**Kick-off: folding six-rotor crop-spraying drone, 16 litres**

Contract sprayers and farm co-operatives need to treat small, steep or wet fields that tractors can't enter. Two people bring the machine on a pickup, spread it, and refill it all day. We plan 10,000 a year.

**Targets**
- Payload 16 kg, as 16 litres of spray. Ready to fly with its battery and an empty tank: 24.7 kg.
- Full thrust 132 N from each rotor. Loaded hover on 4,600 W.
- At least 7 minutes of loaded hover per battery, with a fifth of the charge left.
- At least 2.5 l/min at 3 bar, over a 4 m swath from 1.5 m above the crop. Parts of the width can be shut off at field edges.
- Spread: within 2.8 × 2.5 m. Folded: within 1,100 × 750 × 850 mm.
- Folding, tank change and battery change by hand, without tools.
- Survives a 3 g landing with a full tank, also on one side's feet.
- Follows the ground and detects obstacles ahead and behind, in dust and darkness.
- Works at 0 to 40 °C in rain, dust and pesticide, and is hosed down daily.

**Must fit**
- Our flight battery: 51.8 V, 17.5 Ah, 6.2 kg, body 224 × 90 mm.
- Standard flat-fan spray tips with a 15 mm flange.

**Cost**
Works cost below US$2,800 without the battery. Where mass and cost conflict, bring the numbers, but the price point decides.

**Who makes it**
We assemble and test in house, with machining, sheet metal, moulding and electronics lines. Regular suppliers cover composites, extrusions, forgings, castings, rubber, hollow plastics, springs, tube work, printed parts and coatings.

## Design

## What 16 litres asks of six rotors

At the target mass the drone takes off at 24.7 + 16 = 40.7 kg, so each rotor hovers at 66.5 N. Ideal power is T^1.5/√(2ρA). I assume 70% rotor and 90% drive efficiency.

Full thrust sets the structure. 132 N acts 737 mm from the body's wall on a side arm, which makes 97 N m there. At a front arm's fold, 637 mm from the motor, it is 84 N m.

| Choice | Option that loses | Option taken |
|---|---|---|
| Propeller | 762 mm: 4.9 kW in hover | 838 mm: 4.4 kW |
| Liquid | tank and battery as equals, tank 110 mm off centre: the liquid tips the drone with 17 N m | tank 12 mm off centre: 1.9 N m |
| Side arms | all in one plane: they collide when folded | front tubes 106 mm above the rear ones |
| Fold lock | cross pin: 0.1 mm play over 50 mm gives 1.3 mm at the motor | threaded sleeve that closes the joint |
| Body and tubes | carbon fibre: lighter, but dearer at this price | moulded polyester and aluminium tube |

With 838 mm propellers, neighbouring discs pass about 30 mm apart in plan. The spread machine measures about 2.51 × 2.21 m.

## Arms that fold past each other

The fold joints on one side are about 475 mm apart, and each arm is longer than that. The front roots therefore rise to 592 mm above ground and the rear ones drop to 486 mm. The rear arms fold forward first, then the front arms fold back above them. The short nose and tail arms fold down. Clips hold the four side arms.

A side tube is 38 × 1 mm in 7075-T6. At the mouth of its socket, 132 N × 571 mm over a section modulus of 1,048 mm³ gives 72 MPa. At the socket's pin holes it would be 86 MPa if the socket carried nothing.

The lock sleeve is a union nut with an M55 × 3 thread. Its shoulder draws the arm's end face against the root. If the sleeve's wall took the whole 84 N m, it would see about 12 MPa. Its mouth stops 6 mm short of the root's collar, which leaves take-up for tolerance, creep and wear. The sleeve is PBT-GF30: nylon that grew by 0.3% in damp would slacken it by 0.07 mm over the 24 mm that it clamps. Eight turns free it; then it slides along the arm, and the arm folds on a 5 mm pin.

## Driving the propellers directly

A 100 × 15 mm outrunner turns each propeller without a gearbox.

| Per rotor | Needed | Available |
|---|---|---|
| Hover at 44.7 kg (see check) | 73 N, about 3.0 N m | 3.3 N m rated |
| Full thrust | 132 N, about 5.5 N m | 6 N m peak |

Two 6001 bearings share one bore, so they line up. Full thrust draws about 40 A an arm, for seconds only.

The blades fold on 6 mm bolts. A blade of about 89 g, centred 192 mm out, pulls 2.0 kN at 3,300 rpm. A bronze bush spreads that pull in its eye.

## A body that stays stiff when wet

Glass-filled nylon softens and swells in damp, so the frame and covers are PBT-GF30. The frame is an open tray with 4 mm outer walls, and tank and battery hang through its middle. An open tray twists easily. The covers are therefore screwed down all round and close both ends into boxes.

Thrust tips opposite side arms toward each other at the top. 97 N m over bolt rows 50 mm apart is 1.95 kN, which would push the plastic walls inward. An aluminium strut between each pair of roots takes it.

## A tank that connects itself

The tank stands on the side rails. As it is lowered, a funnel on its self-closing outlet finds a fixed probe. The probe has its own bracket, so the suction pipe carries no load.

One large pump with valves could feed all nozzles. Four small pumps, one for each two-nozzle fork, shut off parts of the width without switched valves. Each fork needs 2 × 0.39 = 0.78 l/min at 3 bar, against the pump's 1.2 l/min at 4 bar.

## Seeing the ground, and wiring

Dust and darkness rule out cameras for ranging. One radar antenna turning about a crosswise axis under the body sees ahead, down and behind; fixed antennas would need one set for each direction. A 0.1 N m motor turns it, and a slip ring feeds it.

Supply and signal cables run through root, fold and tube to a controller under each motor. Hoses run beneath the side arms. Two separately fused 12 V converters feed the flight board, so a spray fault doesn't stop it.

## Materials and processes at 10,000 a year

| Pieces | Material | Process | What it asks of the shape |
|---|---|---|---|
| Frame, covers, rail lids, lock sleeves | PBT-GF30 | injection moulding | draft; the frame's wall holes drilled afterwards |
| Arm roots | A356 | gravity die casting, turning | two cores meet at the bend |
| Hinge ends, motor castings, mounts, leg sockets, radar base | A380 | die casting, cut at the fits | draft, even walls |
| Arm tubes, skids | 7075-T6 | sawn tube | straight lengths |
| Legs, rungs, cross bar | 6061-T6 | sawn tube | joined by tees |
| Blade clamps, nut plates | 6061-T6 | stamping | flat outlines |
| Struts | 6061-T6 | sawn bar | plain ends, tapped |
| Blades, forks, guards, tees, clips, pump housing | PA6-GF30 | injection moulding | draft |
| Tank | HDPE | blow moulding | rounded, one hollow body |
| Nozzle bodies and caps | acetal | injection moulding | cores that meet |
| Manifold, tank seat | PP-GF30 | injection moulding | slides for the ports |
| Suction pipe | stainless 316 | tube bending | one bend |
| Motor shafts | stainless 304 | turning | one chucking |

Motors' active parts, bearings, pumps, flow meter, spray tips, drip valves, radio modules, camera and battery are bought.

## Order of building and service

1. Camera, arm roots and arm clips go on the bare frame.
2. The landing gear follows, with the radar on its cross bar.
3. Circuit boards go in from above.
4. Arms, motors and forks are fitted.
5. The pump housing goes up from below as a tested unit.
6. Struts, then covers, close the frame.
7. Propellers, tank and battery come last.

In service, four screws hold the pump housing, whose leads unplug under the front cover, and one bolt releases a blade. The battery lifts out after a quarter turn of its latch.

## Check against the brief

| Target | Verdict |
|---|---|
| 16 litres, 16 kg | not shown: 16 litres only when brimful, with nothing over for moulding tolerance, strainer and valve; the tank must grow slightly |
| 24.7 kg ready to fly | **missed**: estimated 27.7 kg plus 1 kg of wiring; 4.0 kg must come off, so mass and cost have to be listed part by part, with the price of each saving, for the buyer to weigh against US$2,800 |
| 132 N a rotor | to be tested: estimated 135 N at 3,300 rpm |
| 4,600 W loaded hover | **missed**: about 5.1 kW at 28.7 + 16 = 44.7 kg; saving the full 4.0 kg brings it to 4.4 kW, which is too close on assumed efficiencies, so the power must then be measured in loaded hover |
| 7 minutes | to be tested: 14 Ah at about 103 A, with pumps and electronics, gives 8.2 minutes |
| 2.5 l/min at 3 bar | met: 8 × 0.39 = 3.1 l/min |
| 4 m swath | to be tested: the fans reach about 5.8 m, before downwash |
| Part-width shut-off | met: one side's two pumps can be stopped; the fans overlap, so only its outer 1.5 m or so stays dry |
| Spread size | met: 2.51 × 2.21 m |
| Folded size | met: about 940 × 630 × 710 mm |
| No tools | met for latch and lift-out tank; **missed** for the sleeves: keeping the end face shut under 84 N m takes about 8 kN, which at a friction of 0.15 means about 70 N m on a 65 mm sleeve, far more than a hand can give; a lever clamp must draw the joint shut instead |
| 3 g landing | to be tested: on two feet, 660 N a leg gives about 130 MPa in the leg tube; 106 mm outside the wall, it also puts about 2.3 kN on the socket's bolt rows, and the plastic wall there, which has no strut, must be calculated first |
| Ground and obstacles | to be tested |
| Weather and washing | to be tested: gaskets, O-rings, drained motor pods; for 40 °C, the heat of motors near their rated torque and of controllers in closed pods has yet to be worked out |
| Battery and spray tips | tips met: 15 mm flange in a 15.6 mm seat; battery open: 0.3 mm of play a side needs a tolerance sum |
| US$2,800 | not costed; moulded body, stock tubes and castings serve it, but the part-by-part list must show the total before release |

Leaving out carbon fibre explains only part of the excess mass, as body and arm tubes weigh about 3.3 kg together. It also leaves the frame softer: I estimate 2,600 N m per radian in twist and a mode near 8 Hz, which the flight controller must tolerate. Tethered flights with the tank full and empty must prove that it does; if not, the frame needs stiffening, which adds mass. Damp doesn't swell the lock sleeves, but they need retightening as they creep. They must be tested under load for creep over a day's flying.

The model below doesn't yet have the savings in mass, the larger tank, the lever clamps or any stiffening. These clamps, the tank, the calculation of the wall at the leg sockets, the cost list, the creep test and the tethered flights hold up its release, and so do the mass and the hover power, until both targets are met or the buyer, with the numbers in hand, has accepted what is still missing.

design.py (build123d, millimetres) builds the pieces and their assembly, and ends with product, the parts list, where each made piece names the folder of its shop programs. Its other words: bodies: what moves as one, the first standing still; joins: how the copies of a body hold; joints: a tree, each at 0 in the pose drawn; stops: copies that meet at the end of a range; followers: pushed along until they touch; springs: their two ends; order: each copy with the way it comes from, and how far; show: about six seconds of the product at work; limbs: a latch, tab or flap that bends as part of its piece; carries: the load of its use; yearly: how many are made in a year; spec: the ratings, loads, sizes and flows of such a product; drives: what moves each axis; tools: tool points with their payload; balances: it walks, flies, swims or balances; harnesses: wires and cables with their ends, holds and runs, cut to length. Part 1 of 5:

FILE: design.py
"""Folding six-rotor crop sprayer with a 16 litre tank. x is to its right, y forward, z up."""
import math
from functools import cache
from typing import NamedTuple

from build123d import *


DRAFT = 1
SLOPE = math.tan(math.radians(DRAFT))
SHELL = 2  # wall of covers and housings
SIDES = (-1, 1)
UP, DOWN, LEFT, RIGHT = [0, 0, 1], [0, 0, -1], [-1, 0, 0], [1, 0, 0]

# Centre frame
FRAME_FLOOR, FRAME_WALL, BAY_WALL, FLOOR_WALL = 480, 4, 3, 3
FLOOR_TOP = FRAME_FLOOR + FLOOR_WALL
REAR_TOP, RAIL_TOP, FRONT_TOP = 563, 538, 598
RIM = [(-80, REAR_TOP), (-58, RAIL_TOP), (78, RAIL_TOP), (106, FRONT_TOP)]  # y, z where the rim turns
FRAME_HALF, FRAME_NOSE, NOSE_HALF, FRAME_CORNER = 150, 286, 60, 8
SWEEP = 19  # of the side arms
FACET, FACET_RUN = (135, 203), 48  # where a side arm's axis meets the wall; the facet's length beyond it
BAY_HALF, BAY_REAR, BAY_FRONT, PARTITION_Y, PARTITION_Z = 116, -182, 108, -84, 500
# The covers are screwed down all round and close the frame's two ends into boxes that carry its twist
FRONT_EARS = [(s * x, y) for s in SIDES for x, y in ((155.5, 113), (155.5, 154), (116, 257.4), (50, 291.5))]
REAR_EARS = [(s * x, y) for s in SIDES for x, y in ((155, -95), (155, -156), (116, -256.5), (50, -291))]
FRONT_BOSSES = [(x, BAY_FRONT + 3.5) for x in (-104, -52, 0, 52, 104)]
REAR_BOSSES = [(x, BAY_REAR - 4) for x in (-96, -42, 42, 96)]
BOSS_D, BOSS_PAD, COVER_LEDGE = 11, 6.4, 11
LID_EARS = [(155, -42), (155, 25)]
GUIDE_WIDE, GUIDE_LEAD, TANK_PLAY, BATTERY_PLAY = 4, 10, 1, 0.3  # ribs in the bays
ROOT_LIMITER, LEG_LIMITER = (5.3, 8), (4.3, 7)  # sleeves that keep the bolts' squeeze off the plastic
GASKET_T, GASKET_FREE = 1, 1.5  # foam, as fitted and as cut
STRUT, STRUT_OFFSET, STRUT_THREAD, STRUT_DRILL = (15, 10), 2.3, 11, 12.5  # between the side arms' roots
BOARD_Z, BOARD_T = 493, 1.6
POWER_BOARD, POWER_BOARD_Y = (160, 64), -226
POWER_HOLES = [(s * x, y) for s in SIDES for x, y in ((74, -26), (74, 26), (20, 4))]
SPRAY_BOARD, SPRAY_BOARD_Y = (124, 52), 145
SPRAY_HOLES = [(s * 57, y) for s in SIDES for y in (-21, 21)]
FLIGHT_BOARD, FLIGHT_BOARD_Y = (110, 62), 228
FLIGHT_HOLES = [(s * 50, y) for s in SIDES for y in (-26, 26)]
DAMPER_H = 8
MODULE_X, MODULE_Y, MODULE_H, MODULE_PITCH = 90, 141, 18, 48  # radio and satellite modules
SOCKET_Y, SOCKET, SOCKET_FLANGE = -202, (56, 20), (64, 28)  # battery socket
SOCKET_BLADES = [s * (8 + 5.8 * k) for s in SIDES for k in range(3)]
SOCKET_TAILS = [(x, SOCKET_Y - POWER_BOARD_Y + s * 2.9) for x in SOCKET_BLADES for s in SIDES]
SOCKET_EARS, SOCKET_DATA_Z, SLOT_PLAY = [(s * 41, 0) for s in SIDES], 536, 0.8
LATCH_Y, LATCH_PLAY, LATCH_WIDE, LATCH_PEG, LATCH_TURN = -240, 0.2, 18, 5, 90
LATCH_STOP = [v - (LATCH_WIDE + LATCH_PEG) / 2 for v in (0, LATCH_Y)]
DETENT_R, DETENT_BALL, DETENT_DIMPLE, DETENT_SPRING = 10, 4, 3, 8.5  # a sprung ball clicks in, shut and open
DETENT_Z = DETENT_DIMPLE / 2 - DETENT_BALL / math.sqrt(2)  # the ball's centre, from the latch's underside
DETENT_FLOOR = DETENT_Z - DETENT_BALL / 2 - DETENT_SPRING
CAMERA_Z, CAMERA_PITCH = 503, 60

# Arms, each along its own x from the middle of its fold
TUBE_D, TUBE_WALL = 38, 1
# The lock sleeve is a union nut: it screws on to the root's spigot, and its shoulder draws the hinge end's barrel against the root
BARREL_D, BARREL_BORE, BARREL_L = 50, 40, 24
SPIGOT, SPIGOT_D, SPIGOT_THREAD, SPIGOT_RELIEF, SLEEVE_PITCH = 30, 55, 25, 51, 3  # M55 x 3
COLLAR, COLLAR_D = 5, 60
SLEEVE_MOUTH = 6 - SPIGOT  # short of the collar, so that it can take up tolerance, creep and wear
BRAKE_X, BRAKE_GROOVE, BRAKE_CORD = 60, (42.6, 2.65), 2  # an O-ring under the sleeve's tail keeps it from shaking loose
NECK_D, NECK_BORE, NECK_BEND, BEND_R = 54, 48.5, 46, 32
FLANGE, FLANGE_T, FLANGE_BOLTS, NECK_BLEND = (80, 70), 6, (68, 50), 3
PIN_Y, PIN_D, PIN_L, EAR_R, EAR_T, EAR_GAP = 16, 5, 30, 6, 16, 18.1
PIN_SEAT, BUSH_D, EAR_ROOM = PIN_D - 0.03, 7, 10.5
END_RELIEF = 56  # the hinge end's share of the fold angle
END_L, END_D, TUBE_START = 66, 45, 18
KEY_X, KEY_D, KEY_L = 48, 4, 5  # a spring pin clocks the tube in its socket and backs the bond
TUBE_SEAT = TUBE_D + 0.15  # bond line
SLEEVE_END, SLEEVE_THREAD, SLEEVE_TRAVEL = 70, (SLEEVE_MOUTH, 3), 54
SLEEVE_TURN = 360 * SLEEVE_TRAVEL / SLEEVE_PITCH
SLEEVE_STOP = (50, 5)  # a rubber collar on the tube keeps the loose sleeve off hose and motor guard
ROOT_PLATE, ROOT_PLATE_T, ROOT_PLATE_HOLE = (80, 62), 6.35, 42
CABLE_HOLE = 25
BRIDGE, BRIDGE_SLOPE = (-48, -39.5), 10  # under a front root, for the hose's tie
MAST_X, MAST_Z = 25, 28  # satellite antenna: from the wall, above the arm
MAST_BORE, MAST_FOOT, MAST_SCREW = 15, 11, -6  # its plain foot and the set screw against it

# Motor mount and guard, about the point where tube and motor axes cross
SEAM_Z, DECK_Z, DECK_T = 28, 42, 2.4
POD_R, POD_FLAT, POD_BOTTOM, POD_TAPER = 63, 59, -38, 12.5
BEAM_HALF, BEAM_END, BEAM_BOTTOM = 26, -196, -24
MOUNT_BOLTS, MOUNT_BOSS, SPAR_Y = (-72, -128, -180), 20, 12
TUBE_END = -116
TUBE_SPACER, TUBE_NIP = (6, 10), 0.15  # the saddles nip the tube by this much, then the spacers take the bolts' pull
SADDLE, SADDLE_FOOT = (16, 24), 12  # metal, under the tube; its foot passes through the guard
GUARD_RIM, POD_EARS, POD_EAR_T = SEAM_Z - GASKET_T, [(47, s * 47) for s in SIDES], 2.5  # the seam's gasket and nose screws
WEEP_HOLES, LAMP = [(0, s * 39) for s in SIDES], (18, 28, 6)
LENS, LENS_Z = (24, 40), -8
WHIP_X = 0
BUNDLE_D, CABLE_CLIP = 9.2, (-76, 8)  # the arm's cables, and x and z of their clip in the guard
ESC_BOARD, ESC_Z = (84, 68), 33
ESC_HOLES = [(s * 33, y) for s in SIDES for y in (-28, 28)]
SUPPLY_X, PHASE_X, WIRE_PITCH, LAMP_SOCKET = -36, 15, 8.8, (-36, 17)  # supply plug, solder holes of the phases
PAD_X, PAD, PAD_GAP = 31, (18, 42, 3), 2.4  # thermal pad
LEAD_Y, LEAD_HOLE, TAIL_PCD = 44, 11, 5.2  # way of the phase leads

# Motor, from the deck up
FOOT_PCD, BASE_D, BASE_T = 48, 104, 2.2
SHAFT_D, BEARING_D, BEARING_W, TOWER_H, LIP_D = 12, 28, 8, 30, 22  # two 6001 bearings
STATOR_D, STATOR_BORE, STATOR_Z, STATOR_H, SLOTS, POLES = 100, 72, 12, 15, 36, 42
RING_D, RING_Z, RING_H = 108, 11, 17  # magnet ring
BELL_D, BELL_Z, BELL_TOP, HUB_Z = 111, 5, 38, 48
PROP_PCD, PILOT_D, PILOT_H, SHAFT_TAIL, SHAFT_BORE = 26, 15, 15, 3.5, 8
SEAT_FIT, JOURNAL_FIT = 0.02, 0.01  # bearing seats N7, journals m5
SHAFT_SPACER = (SHAFT_D + 0.2, 16)
GROOVE_D, GROOVE_W = 11.5, 1.1  # DIN 471 groove

# Propeller, 33 x 9 inch
PROP_R, PROP_PITCH, PIVOT_R, PIVOT_D = 419, 229, 34, 6
CAMBER = 0.063  # of the chord: 70 N at 2400 rpm, 135 N at 3300 rpm
# share of the chord, of the camber and of the thickness
AEROFOIL = [(0, 0, 0.02), (0.08, 0.36, 0.62), (0.3, 0.94, 1), (0.65, 0.83, 0.66), (1, 0, -0.04)]
PLATE_T, BLADE_T, BLADE_ROOT, WASHER_T, SPACER_D = 3.04, 8, 14, 1, 36
BLADE_BUSH = 10  # a bronze bush spreads the blade's pull of 2.1 kN in its eye
PIVOT_L = 15  # the bolt's shoulder ends inside the lower plate, so that its lock nut sets the blade's friction
BLADE_SHANK, BLADE_WEB, BLADE_RECESS = 23, 5.6, (15, 23)  # the recess in each face of the root
SPACER_T = BLADE_T + 2 * WASHER_T
BLADE_FOLD = 180 - math.degrees(math.asin((SPACER_D / 2 + BLADE_ROOT) / PIVOT_R))
# radius, chord, share of the chord ahead of the axis, thickness, share of the pitch angle, rise
BLADE_ROWS = [(54, 26, 0.5, 5.2, 0, 0), (68, 28, 0.47, 5.6, 0.15, 0), (92, 45, 0.41, 5.8, 0.65, 0), (120, 62, 0.38, 5.8, 0.97, 0),
              (155, 68, 0.37, 5.5, 1, 0.3), (200, 65, 0.37, 5, 1, 1), (260, 57, 0.37, 4.3, 1, 2), (320, 47, 0.37, 3.5, 1, 3.2),
              (370, 37, 0.36, 2.8, 1, 4.4), (402, 27, 0.3, 2.2, 1, 5.3), (PROP_R, 16, 0.1, 1.8, 1, 6)]

# Nozzle fork, from the guard's underside down
FORK_X = (MOUNT_BOLTS[0] + MOUNT_BOLTS[1]) / 2
FORK_T, FORK_STEM, FORK_HALF, FORK_END, FORK_EYE, FORK_WIDE = 4, 152, 92, 198, 20, 16
NOZZLE_STEM, NOZZLE_TOP, NOZZLE_L, NOZZLE_D, NOZZLE_PITCH = 12, 32, 64, 18, 1.5
CONNECTOR_H, STEM_SEAL, STEM_SEAL_FREE = 24, 1.2, 1.5  # push-in connector on the stem, and the gasket in it
CONNECTOR_DEEP = NOZZLE_TOP - FORK_EYE + STEM_SEAL
STEM_KEY = (8, 2.4, 5)  # reach, width and height of the key that clocks a nozzle in the fork
DRIP_D, DRIP_X, DRIP_Z, DRIP_THREAD = 16, -25, -36, 9
DRIP_SEAT, DRIP_RING = (3.2, 5.6), 10.6  # the drip valve's seat and the ring chamber round it
CAP_MOUTH, TIP_SEAL, TIP_SEAL_FREE = 11, 2.4, 3
TIP_FLANGE, TIP_D, TIP_FLATS = 2, 12.3, 8.2  # flat-fan tip to ISO 8169, with its 15 mm flange
LUG_D, LUG_Z, LUG_TURN, LUG_CATCH = 3.6, 5, 50, 0.3  # the cap's bayonet
FAN_TURN = 5  # from the fork's plane, so that neighbouring fans pass each other
BLEED_Z = -127

# Landing gear
SKID_X, SKID_Z, SKID_Y, SKID_L, SKID_D = 254, 14, -18, 596, 12
SKID_PAD = (28, 62)
LEG_D, LEG_SPLAY, LEG_YS = 24, 9.5, (72, -102)
LEG_START, LEG_END, RUNG_AT = 10, 490, 150  # along the leg from the skid's axis
RUNG_D, BAR_D, BAR_Y = 18, 20, -22
TEE_WALL, TEE_PLAY = 3, 0.15
LEG_FLANGE, LEG_FLANGE_T, LEG_FLANGE_Z, LEG_BOLTS = (58, 48), 4, 510, (44, 30)
LEG_PLATE, LEG_PLATE_T, LEG_PLATE_HOLE = (56, 42), 4.76, 24
LEG_GRIP, SOCKET_D = 48, 31
CLIP_Y, CLIP_WIDE, CLIP_FOOT, CLIP_BOLTS = -143, 16, 4, (520, 508)
JAW_R, JAW_T, JAW_HOOK, JAW_ROOT = TUBE_D / 2 + 0.3, 3.8, 3.2, 6  # the hook lets the tube go at about 30 N
COLLAR_H, PINCH_X, PINCH_GRIP = 22, -20, 9  # a leg clip's slit collar

# Tank, about its own middle plane; it holds 16.3 litres, 16 to the filler's lip
TANK_Y, TANK_HALF, TANK_DEEP, TANK_WALL = 12, 113, 184, 2.5
TANK_BOTTOM, TANK_TOP, TANK_FALL, TANK_FEET = 236, 632, 7, 224  # the floor falls to the outlet
TANK_REST, TANK_LIFT = RAIL_TOP + SHELL, 420
FILLER, FILLER_TILT, FILLER_D, FILLER_H = (-137, 643), 28, 96, 24
OUTLET_D, OUTLET_Z = 60, 220
RIDGE_R, FILLER_LEAD, FILLER_RIDGE, OUTLET_LEAD, OUTLET_RIDGE = 2, 8, -13, 6, 2.5  # round neck threads and their starts from the rims
CAP_SKIRT, CAP_TOP, CAP_LUGS = 19, 6, 6
HANDLE_D, HANDLE_Z = 28, 678

# Battery
BATTERY, BATTERY_Y, BATTERY_Z = (224, 90), -133, 345
REAR_DECK = REAR_TOP + GASKET_T + SHELL
BATTERY_TOP = 580

# Spray system
HOUSING, HOUSING_Y, HOUSING_Z = (216, 106), 163, 360
HOUSING_EARS = [(s * 114, y) for s in SIDES for y in (126, 200)]
PUMP_XS, PUMP_Y, PUMP_PITCH, PORT_Z = (-75, -25, 25, 75), 182, 24, 450
GALLERY_Y, GALLERY_HALF, METER_PITCH = 133, 88, 30
PIPE_D, PIPE_WALL, PIPE_Z, PIPE_R, PIPE_TOP, PIPE_END = 12, 1, 203, 36, 356, TANK_Y + 14
STUB_D, STUB_DEEP, STUB_RING = 19, 15, 9  # the pipe's ends float in sockets with O-rings
PIPE_LEAD, PIPE_LEAD_ANGLE, PIPE_EDGE_R = 1.5, 20, 0.3  # lead-in for the O-ring at each end, to ISO 3601-2
PIPE_LEAD_DROP = PIPE_LEAD * math.tan(math.radians(PIPE_LEAD_ANGLE))
PROBE_D, PROBE_TOP, SEAT_SCREWS = 13.8, 242.5, [(s * 12.5, 0) for s in SIDES]  # the seat's probe finds the valve's funnel from 25 mm off
BRACKET_Z, BRACKET_EAR, BRACKET_EARS = PIPE_Z - STUB_D / 2 - SHELL, 4, [(-37, 123), (37, 123), (0, 203)]
BRACKET_RIM = [(-20, 206), (50, 206), (62, 220), (104, 228), (109, 238), (113, HOUSING_Z)]  # y, z
HOSE_D, PORT_D, LEVEL_HOLE = 8, 10, (0, 157)
CORD, CORD_GAP = 1.5, 1.25  # O-rings on the spigots, free and fitted
OUTLET_RING, PUMP_RING, METER_RING = 15.5, 30.5, 69.5  # their grooves, from each unit's origin
HOSE_CLIPS, CLIP_DROP = [(s * 136, y) for s in SIDES for y in (50, -90)], 6.5

# Radar, along its own z from the base's outer face
RADAR_X, RADAR_DROP, RADAR_D, RADAR_L, RADAR_SEAM = 80, 67, 104, 160, 36
RADAR_EAR_R, RADAR_SEAL_D = 58, 102
RADAR_BEARING_D, RADAR_BEARING_Z, RADAR_STATOR_Z, RADAR_HUB = 19, 8, 25, 42
RADAR_BEARING_SEAT = RADAR_BEARING_D + 0.03  # the thin outer rings are bonded in
ANTENNA_BOARD, ANTENNA_Z, ANTENNA_HOLES = (88, 76), 106, (72, 102)
SPINDLE_FLAT = -BOARD_T - 0.5  # past the axis, so that the angle sensor on the board turns on its magnet's axis
GLAND_AT, GLAND_BOSS, RADAR_CABLE = (35, 0), 8, 3.8
SCANNER_BOARD, SCANNER_Z, SCANNER_WAY, SCANNER_HOLES = (49, 92), 12, 10, [(0, 40), (-33, -23), (33, -23)]  # ring round the hub
HUB_NOTCH, INDEX_MAGNET = 31, (10, 6)  # way of the motor's leads; the angle sensor's magnet

# Electrics: continuous currents, and where the sockets stand on their boards (arms in the order of ARMS)
VOLTS, HOVER_AMPS, PHASE_AMPS, AUX_AMPS, PUMP_AMPS, RAIL_AMPS = 51.8, 15, 21, 2.9, 0.7, 2.2
CLIMB_AMPS = 25  # of an arm in a long climb; full thrust takes 40 A for seconds
POWER_OUTLETS = [(x, -11) for x in (-54, -34, -14, 54, 14, 34)]
AUX_OUTLET, RAIL_OUTLETS = (70, -12), [(s * 73, 13) for s in SIDES]
SIGNAL_SOCKETS = [(-30, 24), (-48, 13), (-48, -13), (48, -13), (48, 0), (48, 13)]
FLIGHT_SOCKETS = {"link": (-4, -25), "radio": (-36, -25), "satellite": (38, -25), "radar": (26, -25), "battery": (-48, 0)}
RAIL_SOCKETS = [(-21, -25), (14, -25)]
SPRAY_SOCKETS = {"supply": (55, -6), "link": (-4, 6), "meter": (-7, 20), "level": (7, 20)}
PUMP_SOCKETS = [(x, 19) for x in (-46, -30, 30, 46)]
ANTENNA_SOCKET = (24, -14)
SCANNER_SOCKETS = {"cable": (17, 32), "ring": (-19, 32), "motor": (-38, 0)}
LINK_NETS = ["RUN1", "RUN2", "RUN3", "RUN4", "FLOW", "LEVEL", "PACK", "GND"]


class Arm(NamedTuple):
    name: str
    heading: float
    wall_z: float  # height of its root on the frame
    z: float  # height of its tube
    root: float  # from the wall to the fold
    roll: float  # of the fold's pin about the tube
    fold: float
    lean: float  # of the motor about the tube
    blades: float  # where the propeller stands
    span: float  # from the wall to the motor

    @property
    def side(self):
        return self.heading % 90 != 0

    @property
    def reach(self):
        return self.span - self.root

    @property
    def wall(self):
        turn = math.radians(self.heading)
        x, y = FACET if self.side else (0, FRAME_NOSE)
        return on_wall(math.copysign(x, math.cos(turn)), math.copysign(y, math.sin(turn)), self.wall_z, self.heading)

    @property
    def strut_bolt(self):
        """The upper bolt of a side root that lies toward the frame's end."""
        return math.copysign(FLANGE_BOLTS[0] / 2, math.tan(math.radians(self.heading))), FLANGE_BOLTS[1] / 2

    @property
    def root_bolts(self):
        return [place for place in corners(FLANGE_BOLTS) if not self.side or place != self.strut_bolt]

    @property
    def level(self):
        return self.wall * Rot(0, -DRAFT, 0) * Pos(self.root, 0, self.z - self.wall_z)

    @property
    def hinge(self):
        return self.level * Rot(self.roll, 0, 0)

    @property
    def pin(self):
        return self.hinge * Pos(0, PIN_Y, 0)

    @property
    def mount(self):
        return self.level * Pos(self.reach, 0, 0) * Rot(self.lean, 0, 0)

    @property
    def key(self):
        return self.hinge * Pos(KEY_X, 0, 0)

    @property
    def motor(self):
        return self.mount * Pos(0, 0, DECK_Z)

    @property
    def rotor(self):
        return self.motor * Rot(0, 0, self.blades - self.heading)

    @property
    def pivots(self):
        return [self.rotor * Rot(0, 0, turn) * Pos(PIVOT_R, 0, HUB_Z + PLATE_T + SPACER_T / 2) for turn in (0, 180)]

    @property
    def esc(self):
        return self.mount * Pos(0, 0, ESC_Z) * FLIP

    @property
    def aside(self):
        """The side on which the cables pass the mount's bolts."""
        return 1 if abs(self.heading) < 90 else -1

    @property
    def cable_clip(self):
        x, z = CABLE_CLIP
        return self.mount * Pos(x, self.aside * (BEAM_HALF - SHELL - (SEAM_Z - z) * SLOPE), z) * Rot(-self.aside * (90 + DRAFT), 0, 0) * Rot(0, 0, 90)

    @property
    def fork(self):
        return self.mount * Pos(FORK_X, 0, BEAM_BOTTOM)

    @property
    def nozzles(self):
        return [self.fork * Pos(s * FORK_HALF, 0, -FORK_END) for s in SIDES]

    @property
    def mast(self):
        return self.level * Pos(MAST_X - self.root, 0, MAST_Z)


SIDE_SPAN, END_SPAN = 737, 403
# The side arms fold along the body; the short nose and tail arms fold down
ARMS = NOSE, FRONT_LEFT, REAR_LEFT, TAIL, REAR_RIGHT, FRONT_RIGHT = [
    Arm("nose", 90, 560, 560, 46, -90, 90, 0, 60, END_SPAN),
    Arm("front left", 180 - SWEEP, 560, 592, 100, 0, 113, -5, -50, SIDE_SPAN),
    Arm("rear left", 180 + SWEEP, 524, 486, 118, 188, 113, 7, 35, SIDE_SPAN),
    Arm("tail", 270, 527, 527, 46, -90, 90, 0, 88, END_SPAN),
    Arm("rear right", -SWEEP, 524, 486, 118, -8, 113, -7, 150, SIDE_SPAN),
    Arm("front right", SWEEP, 560, 592, 100, 180, 113, 5, 75, SIDE_SPAN),
]
SIDE_ARMS = [arm for arm in ARMS if arm.side]
FRONT_ARMS, REAR_ARMS = [FRONT_LEFT, FRONT_RIGHT], [REAR_LEFT, REAR_RIGHT]
FLIP, Z_TO_X, Z_TO_Y = Rot(180, 0, 0), Rot(0, 90, 0), Rot(-90, 0, 0)
CUT = Mode.SUBTRACT


def on_wall(x, y, z, heading):
    """A place on the frame's drafted outer wall, with its x axis pointing out of it."""
    return Pos(x, y, z) * Rot(0, 0, heading) * Pos((z - FRONT_TOP) * SLOPE, 0, 0) * Rot(0, DRAFT, 0)


def spot(place, x=0, y=0, z=0):
    return list((place * Pos(x, y, z)).position)


def way(place, x=0, y=0, z=0):
    return list((Vector(spot(place, x, y, z)) - place.position).normalized())


def corners(size):
    return [(a * size[0] / 2, b * size[1] / 2) for a in SIDES for b in SIDES]


def leg_place(side, y):
    """On the skid's axis, z up the leg, x outward."""
    return Pos(side * SKID_X, y, SKID_Z) * Rot(0, 0, 90 - 90 * side) * Rot(0, -LEG_SPLAY, 0)


LEGS = [leg_place(s, y) for s in SIDES for y in LEG_YS]
LEG_WALLS = [on_wall(s * FRAME_HALF, y, LEG_FLANGE_Z, 90 - 90 * s) for s in SIDES for y in LEG_YS]
LEG_IN_SOCKET = LEG_WALLS[0].inverse() * LEGS[0] * Pos(0, 0, LEG_END)
RUNG_X, _, RUNG_Z = spot(LEGS[2], z=RUNG_AT)
CLIP_WALLS = [on_wall(s * FRAME_HALF, CLIP_Y, CLIP_BOLTS[0], 90 - 90 * s) for s in SIDES]
CLIP_SCREWS = [wall * Pos(0, 0, z - CLIP_BOLTS[0]) for wall in CLIP_WALLS for z in CLIP_BOLTS]
CAMERA_AT = on_wall(0, FRAME_NOSE, CAMERA_Z, 90)
TANK_AT = Pos(0, TANK_Y, 0)
FILLER_AT = Pos(FILLER[0], 0, FILLER[1]) * Rot(0, -FILLER_TILT, 0)
LENS_AT = Pos(POD_FLAT - (SEAM_Z - LENS_Z) * math.tan(math.radians(POD_TAPER)), 0, LENS_Z) * Rot(0, 90 + POD_TAPER, 0) * Rot(0, 0, 90)
RADAR_AT = Pos(RADAR_X, BAR_Y, RUNG_Z - RADAR_DROP) * Rot(0, -90, 0)
# Holes drilled through the frame's wall: place, diameter
FRAME_HOLES = [
    *[(arm.wall, CABLE_HOLE) for arm in ARMS],
    *[(arm.wall * Pos(0, y, z), ROOT_LIMITER[1]) for arm in ARMS for y, z in corners(FLANGE_BOLTS)],
    *[(wall * Pos(0, y, z), LEG_LIMITER[1]) for wall in LEG_WALLS for y, z in corners(LEG_BOLTS)],
    *[(place, 4.5) for place in CLIP_SCREWS],
    *[(CAMERA_AT * Pos(0, s * CAMERA_PITCH / 2, 0), 4.5) for s in SIDES],
    (CAMERA_AT * Pos(0, 0, 6), 12),
]


# ---------------------------------------------------------------- features that many pieces share

def drafted(sketch, z0, z1, angle=DRAFT, on=Plane.XY):
    """The sketch at z0, extruded to z1 and narrowing on the way."""
    solids = [Solid.extrude_taper(face, (0, 0, abs(z1 - z0)), angle) for face in sketch.faces()]
    return [on.location * Pos(0, 0, z0) * (solid if z1 > z0 else solid.mirror(Plane.XY)) for solid in solids]


def pegs(places, d, z0, z1, angle=DRAFT, on=Plane.XY):
    """Round bosses or core pins, d across at z0 and narrowing toward z1."""
    tip = d / 2 - abs(z1 - z0) * math.tan(math.radians(angle))
    planes = [Plane((x, y, z0), x_dir=(0.6, 0.8, 0), z_dir=(0, 0, z1 - z0)) for x, y in places]
    return [on.location * (Solid.make_cone(d / 2, tip, abs(z1 - z0), plane) if angle else Solid.make_cylinder(d / 2, abs(z1 - z0), plane)) for plane in planes]


def rod(d, z0, z1, on=Plane.XY, at=(0, 0), angle=0):
    return pegs([at], d, z0, z1, angle, on)[0]


def turned(profile, on=Plane.XY):
    """The profile of (radius, z) points, revolved about z."""
    face = Face(Wire.make_polygon([(0.6 * r, 0.8 * r, z) for r, z in profile]))
    return on.location * Solid.revolve(face, 360, Axis.Z)


def block(x0, x1, y0, y1, z0, z1):
    return Solid.make_box(x1 - x0, y1 - y0, z1 - z0, Plane((x0, y0, z0)))


def oblong(size, radius=0, at=(0, 0)):
    with BuildSketch(mode=Mode.PRIVATE) as sketch:
        with Locations(at):
            RectangleRounded(*size, radius) if radius else Rectangle(*size)
    return sketch.sketch


def outline(points, radius=0, inset=0):
    with BuildSketch(mode=Mode.PRIVATE) as sketch:
        Polygon(*points, align=None)
        if inset:
            offset(amount=-inset, kind=Kind.INTERSECTION)
        if radius:
            fillet(sketch.vertices(), radius)
    return sketch.sketch


def slot(a, b, width):
    a, b = Vector(a), Vector(b)
    with BuildSketch(mode=Mode.PRIVATE) as sketch:
        with Locations((a + b) / 2):
            SlotCenterToCenter((b - a).length, width, rotation=math.degrees(math.atan2(b.Y - a.Y, b.X - a.X)))
    return sketch.sketch


def ribs(lines, thick, z0, z1, angle=DRAFT):
    """Straight ribs from a to b, thick at their root z0."""
    made = []
    for a, b in lines:
        place = Pos((a[0] + b[0]) / 2, (a[1] + b[1]) / 2) * Rot(0, 0, math.degrees(math.atan2(b[1] - a[1], b[0] - a[0])))
        made += drafted(oblong((math.dist(a, b), thick)), z0, z1, angle, Plane(place))
    return made


def circle_of(d, count, start=0):
    turns = [math.radians(start + 360 * k / count) for k in range(count)]
    return [(d / 2 * math.cos(turn), d / 2 * math.sin(turn)) for turn in turns]


def bolt_flange(plan, thick, bolts_at):
    """A flange on z = 0, drafted both ways from the parting at x = 0; it has its thickness under the bolts' heads."""
    box, angle = plan.bounding_box(), 0.7
    section = oblong((box.size.Y, 2 * (thick + max(bolts_at - 2, 0) * math.tan(math.radians(angle)))))
    with BuildPart(mode=Mode.PRIVATE) as flange:
        add([half for s in SIDES for half in drafted(section, 0, s * box.max.X, angle, Plane.YZ)])
        extrude(plan, amount=thick + 1, mode=Mode.INTERSECT)
    return flange.part


def crowned(sketch, z0, z1, angle, radius):
    """A drafted body with all edges rounded but those of its rim at z0."""
    body = drafted(sketch, z0, z1, angle)[0]
    return body.fillet(radius, [edge for edge in body.edges() if abs(edge.center().Z - z0) > 0.01])


def cupped(sketch, z0, z1, angle, radius):
    """A drafted body with the edges of its far face rounded."""
    body = drafted(sketch, z0, z1, angle)[0]
    return body.fillet(radius, [edge for edge in body.edges() if abs(edge.center().Z - z1) < 0.01])


# ---------------------------------------------------------------- centre frame and covers

def frame_corners():
    """The front half of the frame's plan, from right to left."""
    sin, cos = math.sin(math.radians(SWEEP)), math.cos(math.radians(SWEEP))
    right = [(FRAME_HALF, FACET[1] - (FRAME_HALF - FACET[0]) * cos / sin), (FACET[0] - FACET_RUN * sin, FACET[1] + FACET_RUN * cos), (NOSE_HALF, FRAME_NOSE)]
    return right + [(-x, y) for x, y in right[::-1]]


def frame_plan(inset=0):
    return outline(frame_corners() + [(-x, -y) for x, y in frame_corners()], FRAME_CORNER - inset, inset)


def bay_plan(grow=0):
    return oblong((2 * (BAY_HALF + grow), BAY_FRONT - BAY_REAR + 2 * grow), 10 + grow, (0, (BAY_FRONT + BAY_REAR) / 2))


def ear(x, y, wide=9):
    """A screw ear that reaches back into the frame's wall."""
    u, v = (8, 0) if abs(x) > FRAME_HALF else (0, 8) if abs(y) > FRAME_NOSE else (4.3, 6.8)
    return slot((x, y), (x - math.copysign(u, x), y - math.copysign(v, y)), wide)


def plate_cradle(wall, size, thick, gusset, top):
    """A nut plate drops into two forks between two gussets, which stiffen the wall down to the floor."""
    floor, sill = FLOOR_TOP - 1 - wall.position.Z, -size[1] / 2 - 0.1
    with BuildPart() as cradle:
        add(ribs([((3, s * (size[0] / 2 + 2)), (-gusset - 2, s * (size[0] / 2 + 2))) for s in SIDES], 3.6, floor, top, 0.55))
        side = outline([(4, floor), (-gusset, floor), (-0.75 * gusset, sill), (-5, top), (4, top)])
        extrude(Plane.XZ * side, amount=size[0], both=True, mode=Mode.INTERSECT)
        for start, high in ((3, sill), (-thick - 0.7, sill + 8)):
            add(ribs([((start, s * size[0] / 4), (-thick - 6, s * size[0] / 4)) for s in SIDES], 2.6, floor, high, 0.55))
    return wall * Rot(0, -DRAFT, 0) * Pos(-FRAME_WALL, 0, 0) * cradle.part


def bay_guides():
    """For each guide rib: its crest with x into the bay, how far it stands off the wall at the rim, its top and its bottom."""
    def lean(z):
        return (z - FRAME_FLOOR) * SLOPE

    tank_x, tank_y = TANK_HALF - 1.3 + TANK_PLAY, TANK_DEEP / 2 + TANK_PLAY
    pack_x, pack_y = (length / 2 + BATTERY_PLAY for length in BATTERY)
    guides = []
    for s in SIDES:
        for x, ys, top in ((tank_x, (TANK_Y - 62, TANK_Y + 62), RAIL_TOP), (pack_x, (BATTERY_Y - 28, BATTERY_Y + 28), REAR_TOP)):
            guides += [(Pos(s * x, y) * Rot(0, 0, 90 + 90 * s), BAY_HALF - lean(top) - x, top, FRAME_FLOOR) for y in ys]
        for y, wall, top, bottom in ((TANK_Y + tank_y, BAY_FRONT - lean(FRONT_TOP), FRONT_TOP, FRAME_FLOOR), (TANK_Y - tank_y, PARTITION_Y + 2, REAR_TOP, PARTITION_Z),
                                     (BATTERY_Y + pack_y, PARTITION_Y - 2, REAR_TOP, PARTITION_Z), (BATTERY_Y - pack_y, BAY_REAR + lean(REAR_TOP), REAR_TOP, FRAME_FLOOR)):
            guides.append((Pos(s * 78, y) * Rot(0, 0, math.copysign(90, y - wall)), abs(y - wall), top, bottom))
    return guides


def guide_rib(place, stand, top, bottom):
    plan, crest = oblong((stand + 3.5, GUIDE_WIDE), at=(-(stand + 3.5) / 2, 0)), top - GUIDE_LEAD
    with BuildPart() as rib:
        add(drafted(plan, crest, bottom, 0.55) + drafted(plan, crest, top - 0.2, 0.55))
        split(bisect_by=Plane((0, 0, crest), z_dir=(GUIDE_LEAD - 0.5, 0, stand)), keep=Keep.BOTTOM)  # lead-in
    return place * rib.part


POWER_POSTS = [(x, POWER_BOARD_Y + y) for x, y in POWER_HOLES]
SPRAY_POSTS = [(x, SPRAY_BOARD_Y + y) for x, y in SPRAY_HOLES]
FLIGHT_POSTS = [(x, FLIGHT_BOARD_Y + y) for x, y in FLIGHT_HOLES]
MODULE_POSTS = [(s * MODULE_X, MODULE_Y + t * MODULE_PITCH / 2) for s in SIDES for t in SIDES]
SOCKET_SCREWS = [(x, SOCKET_Y + y) for x, y in SOCKET_EARS]
PUMP_HOLES, SENSOR_HOLE, RADAR_HOLE = [(x, PUMP_Y) for x in PUMP_XS], (0, PUMP_Y), (132, 140)  # for leads
FLOOR_HOLES, SENSOR_BORES = [*PUMP_HOLES, SENSOR_HOLE, RADAR_HOLE], [(0, s * 2.2) for s in SIDES]


@cache
def frame_moulding():
    bosses = [(FRONT_BOSSES, FRONT_TOP), (REAR_BOSSES, REAR_TOP)]
    with BuildPart() as room:
        add(drafted(frame_plan(FRAME_WALL), FRONT_TOP, FLOOR_TOP))
        add(drafted(bay_plan(BAY_WALL), FRAME_FLOOR, FRONT_TOP + 1), mode=CUT)
        across = [((-160, y), (160, y)) for y in (-252, -226, -200, 124, 166, 202, 228, 254)]
        along = [((x, y0), (x, y1)) for x in (-90, -50, 50, 90) for y0, y1 in ((-300, BAY_REAR), (BAY_FRONT, 300))]
        add(ribs(across + along, 2.4, FLOOR_TOP - 1, FLOOR_TOP + 6), mode=CUT)  # floor ribs
        add(pegs(POWER_POSTS + SPRAY_POSTS + MODULE_POSTS + FLIGHT_POSTS, 7.4, FLOOR_TOP - 1, BOARD_Z), mode=CUT)
        add(pegs(HOUSING_EARS, 8, FLOOR_TOP - 1, FRAME_FLOOR + 14), mode=CUT)
        add([plate_cradle(arm.wall, ROOT_PLATE, ROOT_PLATE_T, 20 if arm.wall_z > RAIL_TOP else 10, ROOT_PLATE[1] / 2) for arm in ARMS], mode=CUT)
        add([plate_cradle(wall, LEG_PLATE, LEG_PLATE_T, 8, -8) for wall in LEG_WALLS], mode=CUT)
        add([boss for places, top in bosses for boss in pegs(places, BOSS_D, top + 1, FLOOR_TOP - 1, -0.55)], mode=CUT)
    with BuildPart() as frame:
        add(cupped(frame_plan(), FRONT_TOP, FRAME_FLOOR, DRAFT, 3))
        ears = [(FRONT_EARS, FRONT_TOP), (REAR_EARS, REAR_TOP), ([(s * x, y) for s in SIDES for x, y in LID_EARS], RAIL_TOP)]
        add([lug for places, top in ears for x, y in places for lug in drafted(ear(x, y, 3.2), top, top - 14) + pegs([(x, y)], 7.6, top, top - 14.5)])
        add(drafted(bay_plan(), FRAME_FLOOR, FRONT_TOP + 1), mode=CUT)
        add([flute for places, top in bosses for x, y in places for flute in drafted(slot((x, y), (x, 0.9 * y), 6.4), FRAME_FLOOR, top - 15, 0.55)], mode=CUT)  # they core the bosses
        add([guide_rib(*guide) for guide in bay_guides()])
        add(room.part, mode=CUT)
        add(ribs([((-BAY_HALF - 1, PARTITION_Y), (BAY_HALF + 1, PARTITION_Y))], 4, REAR_TOP, PARTITION_Z, 0.6))
        with BuildSketch(Plane.YZ):
            Polygon((-300, REAR_TOP), *RIM, (RIM[-1][0], 620), (-300, 620), align=None)
        extrude(amount=200, both=True, mode=CUT)
        add([hole for places, top in ears + bosses for hole in pegs(places, 2.9, top, top - 12, 0.5)], mode=CUT)
        add(pegs(POWER_POSTS + SPRAY_POSTS + MODULE_POSTS, 2.4, BOARD_Z, FLOOR_TOP, 0.5), mode=CUT)
        add(pegs(FLIGHT_POSTS, 4, BOARD_Z, BOARD_Z - 8, 0), mode=CUT)
        add(pegs(HOUSING_EARS, 2.9, FRAME_FLOOR, FRAME_FLOOR + 12, 0.5), mode=CUT)
        add(pegs(FLOOR_HOLES, 12, FRAME_FLOOR, FLOOR_TOP, 0), mode=CUT)
    return frame.part


def make_centre_frame():
    with BuildPart() as frame:
        add(frame_moulding())
        add([place * rod(d, 1, -FRAME_WALL - 1, Plane.YZ) for place, d in FRAME_HOLES], mode=CUT)
    return frame.part


def cover_plan(front, ears=()):
    """The outline of a cover's flange and of its gasket."""
    with BuildSketch(mode=Mode.PRIVATE) as plan:
        add([frame_plan(0 if front else 0.5), *[ear(x, y) for x, y in ears]])
        add(oblong((400, 400), at=(0, BAY_FRONT - 2 + 200 if front else RIM[0][0] - 200)), mode=Mode.INTERSECT)
        if not front:
            add(bay_plan(-1.5), mode=CUT)
    return plan.sketch


def hood_plan(front, inset, ledge=COVER_LEDGE):
    if front:
        edge = BAY_FRONT - 2 + ledge
        return outline([(FRAME_HALF, edge), *frame_corners(), (-FRAME_HALF, edge)], inset=inset)
    edge = BAY_REAR + 1 - ledge
    shoulder = FACET[0] + (FACET[1] + edge) * math.tan(math.radians(SWEEP))
    return outline([(-shoulder, edge), *[(-x, -y) for x, y in frame_corners()[1:-1]], (shoulder, edge)], inset=inset + 0.5)


def make_front_cover():
    ridge = [(56, 134), (34, 262), (-34, 262), (-56, 134)]
    with BuildPart() as cover:
        extrude(cover_plan(True, FRONT_EARS), amount=SHELL)
        add(pegs(FRONT_EARS, 7.4, 0, -GASKET_T, 3) + pegs(FRONT_BOSSES, BOSS_PAD, 0, -GASKET_T, 3))  # pads that set the gasket's squeeze
        add(crowned(hood_plan(True, 0.5), 0.5, 19, 35, 10))
        add(crowned(outline(ridge), 16, 25, 35, 6))
        add(crowned(hood_plan(True, 2.4), -0.3, 19 - SHELL, 35, 10 - SHELL), mode=CUT)
        add(crowned(outline(ridge, inset=0.4), 13, 25 - SHELL, 35, 6 - SHELL), mode=CUT)
        add(ribs([((s * 70, y), (s * (122 - (y - 135) / 4), y)) for s in SIDES for y in range(144, 215, 14)], 2.4, 18, 20.5, 10))
        add(pegs(FRONT_EARS + FRONT_BOSSES, 3.7, -GASKET_T, SHELL, 0), mode=CUT)
    return cover.part


def make_rear_cover():
    top = BATTERY_TOP - REAR_TOP - GASKET_T
    landing = (94, 80), (0, SOCKET_Y + 20)  # where the battery's nose comes down
    with BuildPart() as hood:
        add(crowned(hood_plan(False, 0.5), 0.5, top, 25, 8))
        add(drafted(oblong((landing[0][0] + 8, landing[0][1] + 8), 10, landing[1]), top + 1, SHELL, 15), mode=CUT)
    with BuildPart() as room:
        add(crowned(hood_plan(False, 2.4), -0.3, top - SHELL, 25, 8 - SHELL))
        add(drafted(oblong((landing[0][0] + 12, landing[0][1] + 12), 12, landing[1]), top + 1, -1, 15), mode=CUT)
        add([rod(11, top, top - 11, at=(0, LATCH_Y), angle=DRAFT), rod(8, top, top + DETENT_FLOOR - 1.6, at=(DETENT_R, LATCH_Y), angle=DRAFT)], mode=CUT)
    with BuildPart() as cover:
        extrude(cover_plan(False, REAR_EARS), amount=SHELL)
        add(pegs(REAR_EARS, 7.4, 0, -GASKET_T, 3) + pegs(REAR_BOSSES + SOCKET_SCREWS, BOSS_PAD, 0, -GASKET_T, 3))  # pads that set the gasket's squeeze
        add(hood.part)
        add(room.part, mode=CUT)
        extrude(oblong((SOCKET[0] + 0.6, SOCKET[1] + 0.6), 3.3, (0, SOCKET_Y)), amount=SHELL, mode=CUT)
        add(rod(14, top - 1, top + LATCH_PLAY, at=(0, LATCH_Y), angle=5))
        add(rod(LATCH_PEG, top - 1, top + 3, at=LATCH_STOP))  # stops the latch both ways
        add(rod(5, top + LATCH_PLAY, top - 9, at=(0, LATCH_Y)), mode=CUT)
        add(rod(DETENT_BALL + 0.3, top, top + LATCH_PLAY + DETENT_FLOOR, at=(DETENT_R, LATCH_Y), angle=0.5), mode=CUT)
        add(pegs(REAR_EARS + REAR_BOSSES + SOCKET_SCREWS, 3.7, -GASKET_T, SHELL, 0), mode=CUT)
    return cover.part


def gasket_window(front):
    with BuildSketch(mode=Mode.PRIVATE) as window:
        add(hood_plan(front, 5, 0))
        fillet(window.vertices(), 5)
        with Locations(*(FRONT_BOSSES if front else REAR_BOSSES)):
            Circle(BOSS_D / 2 + 1, mode=CUT)
            Circle(BOSS_PAD / 2)
    return window.sketch


def cover_gasket(front):
    with BuildPart() as gasket:
        with BuildSketch():
            add(cover_plan(front))
            add(gasket_window(front), mode=CUT)
        extrude(amount=GASKET_FREE)
    return gasket.part


def make_front_gasket():
    return cover_gasket(True)


def make_rear_gasket():
    return cover_gasket(False)


def make_socket_gasket():
    with BuildPart() as gasket:
        with BuildSketch():
            RectangleRounded(*SOCKET_FLANGE, 7)
            RectangleRounded(*SOCKET, 3, mode=CUT)
        extrude(amount=GASKET_FREE)
    return gasket.part


def make_right_rail_lid():
    # Both lids are bedded on a bead of sealant
    (y0, z0), (y1, z1), (y2, _), (y3, z3) = RIM
    with BuildPart() as lid:
        with BuildSketch(Plane.YZ.offset(BAY_HALF - 1)):
            Polygon(*RIM, (y3 - 2.2, z3), (y2 - 1.3, z1 + SHELL), (y1 + 0.9, z1 + SHELL), (y0 + 2.7, z0), align=None)
        extrude(amount=FRAME_HALF - BAY_HALF)
        add(drafted(oblong((FRAME_HALF - BAY_HALF, 300), at=((FRAME_HALF + BAY_HALF) / 2 - 1, 0)), RAIL_TOP, FRONT_TOP), mode=Mode.INTERSECT)
        with BuildSketch(Plane.XY.offset(RAIL_TOP)):
            add([ear(x, y) for x, y in LID_EARS])
            with Locations(*LID_EARS):
                Circle(3.9 / 2, mode=CUT)
        extrude(amount=SHELL)
    return lid.part


def make_left_rail_lid():
    with BuildPart() as lid:
        mirror(make_right_rail_lid(), about=Plane.YZ)
    return lid.part


def make_battery_latch():
    dimple = turned([(0, 0), (DETENT_DIMPLE / 2, 0), (0.3, DETENT_DIMPLE / 2 - 0.3), (0, DETENT_DIMPLE / 2 - 0.3)])
    with BuildPart() as latch:  # a turn button
        with BuildSketch():
            add(slot((0, -13), (0, 26), LATCH_WIDE))
            Circle(DETENT_R + 3)
        extrude(amount=3)
        add(rod(12, 2.5, 4.4, angle=3))
        add([cupped(slot((0, a), (0, b), 3.6), 2.5, 10, 3, 1) for a, b in ((8.5, 30), (-18, -8.5))])
        add([rod(5.2, 0, 6), *[Rot(0, 0, -turn) * Pos(DETENT_R, 0) * dimple for turn in (0, LATCH_TURN)]], mode=CUT)
    return latch.part


def make_detent_spring():
    return ring(DETENT_BALL - 1.2, DETENT_BALL, DETENT_SPRING)


def nut_plate(size, thick, window, bolts, d):
    with BuildPart() as plate:
        with BuildSketch():
            RectangleRounded(*size, 6)
            Circle(window / 2, mode=CUT)
            with GridLocations(*bolts, 2, 2):
                Circle(d / 2, mode=CUT)
        extrude(amount=thick)
    return plate.part


def make_root_nut_plate():
    return nut_plate(ROOT_PLATE, ROOT_PLATE_T, ROOT_PLATE_HOLE, FLANGE_BOLTS, 5)


def make_side_nut_plate():
    with BuildPart() as plate:  # one bolt passes through it into the strut
        add(make_root_nut_plate())
        add(rod(5.5, 0, ROOT_PLATE_T, at=corners(FLANGE_BOLTS)[-1]), mode=CUT)
    return plate.part


def strut_seat(arm):
    """Where a side root's upper end bolt leaves its nut plate, z out of the frame."""
    return arm.wall * Pos(-FRAME_WALL - ROOT_PLATE_T, *arm.strut_bolt) * Z_TO_X


def strut_axis(arm):
    """x of the strut's end at this arm, and y and z of its axis."""
    x, y, z = spot(strut_seat(arm))
    return x + math.copysign(STRUT_OFFSET * math.tan(math.radians(SWEEP)), x), y - math.copysign(STRUT_OFFSET, y), z


def frame_strut(arms):
    """It takes the push of two side arms' roots, which the rotors' thrust tips toward each other."""
    _, y, z = strut_axis(arms[0])
    with BuildPart() as strut:
        extrude(Plane.YZ * oblong(STRUT, at=(y, z)), amount=FRAME_HALF, both=True)
        for seat in (Plane(strut_seat(arm)) for arm in arms):
            split(bisect_by=seat, keep=Keep.BOTTOM)
            add(drilled([(0, 0)], 5, 0, STRUT_THREAD, STRUT_DRILL, on=seat), mode=CUT)
    return strut.part


def make_front_strut():
    return frame_strut(FRONT_ARMS)


def make_rear_strut():
    return frame_strut(REAR_ARMS)


def make_leg_nut_plate():
    return nut_plate(LEG_PLATE, LEG_PLATE_T, LEG_PLATE_HOLE, LEG_BOLTS, 4)


def folded(arm):
    return arm.pin * Rot(0, 0, arm.fold) * Pos(0, -PIN_Y, 0)


def jaw_place(clip, arm):
    """Where a folded arm's tube passes a clip, with x the way that it swings out."""
    tube = clip.inverse() * folded(arm)
    x, _, z = spot(tube, x=-tube.position.Y / way(tube, x=1)[1])
    u, _, w = way(tube, y=-1)
    return Pos(x, 0, z) * Rot(0, -math.degrees(math.atan2(w, u)), 0)


ARM_JAWS, LEG_JAWS = jaw_place(CLIP_WALLS[0], FRONT_LEFT), jaw_place(LEGS[0], REAR_LEFT)
LEG_CLIP_Z = LEG_JAWS.position.Z


def clip_jaws():
    """The tube slides up a rest, which carries the folded arm, and under a springy hook with a flared lip."""
    r, half, lip, ramp = JAW_R, CLIP_WIDE / 2, JAW_T + 2, 30
    section = [(r + 1.4, -half), (r + JAW_T - 0.2, -half), (r + JAW_T, 0), (r + JAW_T - 0.2, half), (r + 1.4, half), (r, 0)]  # crowned, as the tube lies aslant
    wrap = 180 + math.degrees(math.acos((TUBE_D / 2 - JAW_HOOK + lip) / (r + lip)))
    foot = Face(Wire.make_polygon([(0, y, -radius) for radius, y in section]))
    with BuildPart() as jaws:
        revolve(foot, Axis.Y, wrap)
        revolve(foot, Axis((0, 0, -r - ramp), (0, 1, 0)), 24)
        revolve(Rot(0, wrap, 0) * foot, Axis(spot(Rot(0, wrap, 0), z=-r - lip), (0, -1, 0)), 80)
    return jaws.part


def arm_clip_moulding():
    x, _, z = spot(ARM_JAWS)
    foot = outline([(0, -26), (CLIP_FOOT, -26), (CLIP_FOOT, 42), (0, 42)])
    stays = [slot((2, 37), (x - 22.3, z - 3), 3.2), slot((2, 8), (x - 11.2, z - 19.5), 3.2)]
    with BuildPart() as clip:
        for side, wide in ((foot, CLIP_WIDE), *[(stay, CLIP_WIDE - 1) for stay in stays]):
            add([half for s in SIDES for half in drafted(side, 0, s * wide / 2, 0.6, Plane.XZ)])
        add(ARM_JAWS * clip_jaws())
    return clip.part


def make_arm_clip():
    with BuildPart() as clip:
        add(arm_clip_moulding())
        add(pegs([(0, z - CLIP_BOLTS[0]) for z in CLIP_BOLTS], 4.5, 0, CLIP_FOOT, 0, Plane.YZ), mode=CUT)
    return clip.part

def leg_clip_moulding():
    """For a folded rear arm; a screw draws its slit collar shut on the front leg."""
    x, _, z = spot(LEG_JAWS)
    low, high = z - COLLAR_H / 2, z + COLLAR_H / 2
    stalk = outline([(LEG_D / 2, low + 1), (x - JAW_R - 1.6, z - 5), (x - JAW_R - 1.6, z + 3), (LEG_D / 2, high - 1)])
    with BuildPart() as clip:
        add(turned([(0, low - 0.2), (LEG_D / 2 + TEE_WALL, low), (LEG_D / 2 + TEE_WALL, high), (0, high + 0.2)]))
        for s in SIDES:
            add(drafted(stalk, 0, s * 2, 2, Plane.XZ) + drafted(slot((10, z), (x - JAW_R - 3.4, z), 3.4), 0, s * (CLIP_WIDE / 2 - 0.5), DRAFT, Plane.XZ))
            add(drafted(slot((PINCH_X, z), (-14, z), 10), 0, s * PINCH_GRIP / 2, DRAFT, Plane.XZ))
        add(LEG_JAWS * clip_jaws())
        add([leg_clip_core(), rod(4.3, -PINCH_GRIP, PINCH_GRIP, Plane.XZ, (PINCH_X, z))], mode=CUT)
    return clip.part


def make_leg_clip():
    with BuildPart() as clip:
        add(leg_clip_moulding())
        add(rod(LEG_D, LEG_CLIP_Z - COLLAR_H, LEG_CLIP_Z + COLLAR_H), mode=CUT)
    return clip.part


def leg_clip_core():
    """The collar's bore and slit."""
    low, high = LEG_CLIP_Z - COLLAR_H / 2 - 1, LEG_CLIP_Z + COLLAR_H / 2 + 1
    return solid(rod(LEG_D - 0.3, low, high, angle=0.52), *drafted(oblong((20, 2), at=(PINCH_X, 0)), low, high, 0.6))


# ---------------------------------------------------------------- arm roots and folds

def knuckle(barrel, wide, tail, relief):
    """Gives a barrel that lies at -x the ear for the fold's pin, and the slanted face that stops the fold."""
    with BuildPart() as ear:
        add(drafted(oblong((20, wide), at=(PIN_Y - EAR_R + 9, 0)), 0, -tail, -2, Plane.YZ))
        add(rod(BARREL_D - 2, -tail, 0, Plane.YZ), mode=Mode.INTERSECT)
    with BuildPart() as eye:
        extrude(slot((-10, PIN_Y), (0, PIN_Y), 2 * EAR_R), amount=wide / 2, both=True)
        add(rod(BARREL_D - 0.6, -12, EAR_R, Plane.YZ, angle=1.5), mode=Mode.INTERSECT)
    with BuildPart() as half:
        add([barrel, ear.part])
        with BuildSketch():
            Polygon((0, PIN_Y), (0, PIN_Y + 13), (-13 * math.tan(math.radians(relief)), PIN_Y + 13), align=None)
        extrude(amount=BARREL_D, both=True, mode=CUT)
        add(eye.part)
    return half.part


def neck_planes(arm):
    """At the bend of a root's neck: square to its slanted part (z toward the frame), and the mitre."""
    slope = math.degrees(math.atan2(arm.wall_z - arm.z, arm.root - NECK_BEND)) if arm.side else 0
    bend = Pos(-NECK_BEND if arm.side else -SPIGOT, 0, 0)
    return [Plane(bend * Rot(0, turn - 90, 0)) for turn in (slope, slope / 2)]


def flange_plane(arm):
    return Plane(arm.level.inverse() * arm.wall * Plane.YZ.location)


def spigot_profile(stock=0):
    r, relief = SPIGOT_D / 2, SPIGOT_RELIEF / 2
    if stock:
        return [(r - 1, 0), (r + 0.5 * stock, -1.5), (r + 1.4 * stock, -SPIGOT)]
    return [(relief, 0), (r, relief - r), (r, -SPIGOT_THREAD), (relief, -SPIGOT_THREAD), (relief, -SPIGOT)]


def root_spigot(arm, stock):
    with BuildPart() as barrel:
        add(turned([(BARREL_BORE / 2, 0), *spigot_profile(stock), (BARREL_BORE / 2 - 1, -SPIGOT)], Plane.YZ))
    return Rot(arm.roll, 0, 0) * knuckle(barrel.part, BARREL_D, EAR_R, arm.fold - END_RELIEF)


def slot_depth(arm):
    """Of the slot between a root's ears; on the nose and tail arms its floor stops the fold."""
    return EAR_ROOM if arm.side else EAR_R


def neck_run(arm):
    return (flange_plane(arm).origin - neck_planes(arm)[0].origin).length + 20


def neck_blend(arm):
    """The flare in which a root's neck meets its flange."""
    slant, flange = neck_planes(arm)[0], flange_plane(arm)
    with BuildPart() as blend:
        for high, out in ((-0.3, 1.2 * NECK_BLEND), (0.45 * NECK_BLEND, 0.4 * NECK_BLEND), (1.4 * NECK_BLEND, -0.2)):
            plane = flange.offset(FLANGE_T + high)
            with BuildSketch(plane.shift_origin(Axis(slant.origin, slant.z_dir))):
                Ellipse(NECK_D / 2 + out, NECK_D / 2 / abs(slant.z_dir.dot(flange.z_dir)) + out)
        loft()
    return blend.part


def root_core(arm):
    """The cable's way through a root: the bore behind the ears and the throat from the frame meet at the mitre."""
    slant, mitre = neck_planes(arm)
    with BuildPart() as throat:
        add(rod(NECK_BORE, neck_run(arm), -15, slant, angle=DRAFT))
        split(bisect_by=mitre, keep=Keep.TOP)
    with BuildPart() as core:
        add(turned([(0, -EAR_R), (20.5, -EAR_R), (22, -8), (22.5, -SPIGOT), (22.5, -59), (0, -59)], Plane.YZ))
        extrude(Rot(arm.roll, 0, 0) * outline([(-5, 18.4), (-5, 23), (-17, 23), (-10, 18.8)]), amount=25, both=True, mode=CUT)  # leaves a wall behind the stop
        split(bisect_by=mitre, keep=Keep.BOTTOM)
        add(throat.part)
    return core.part
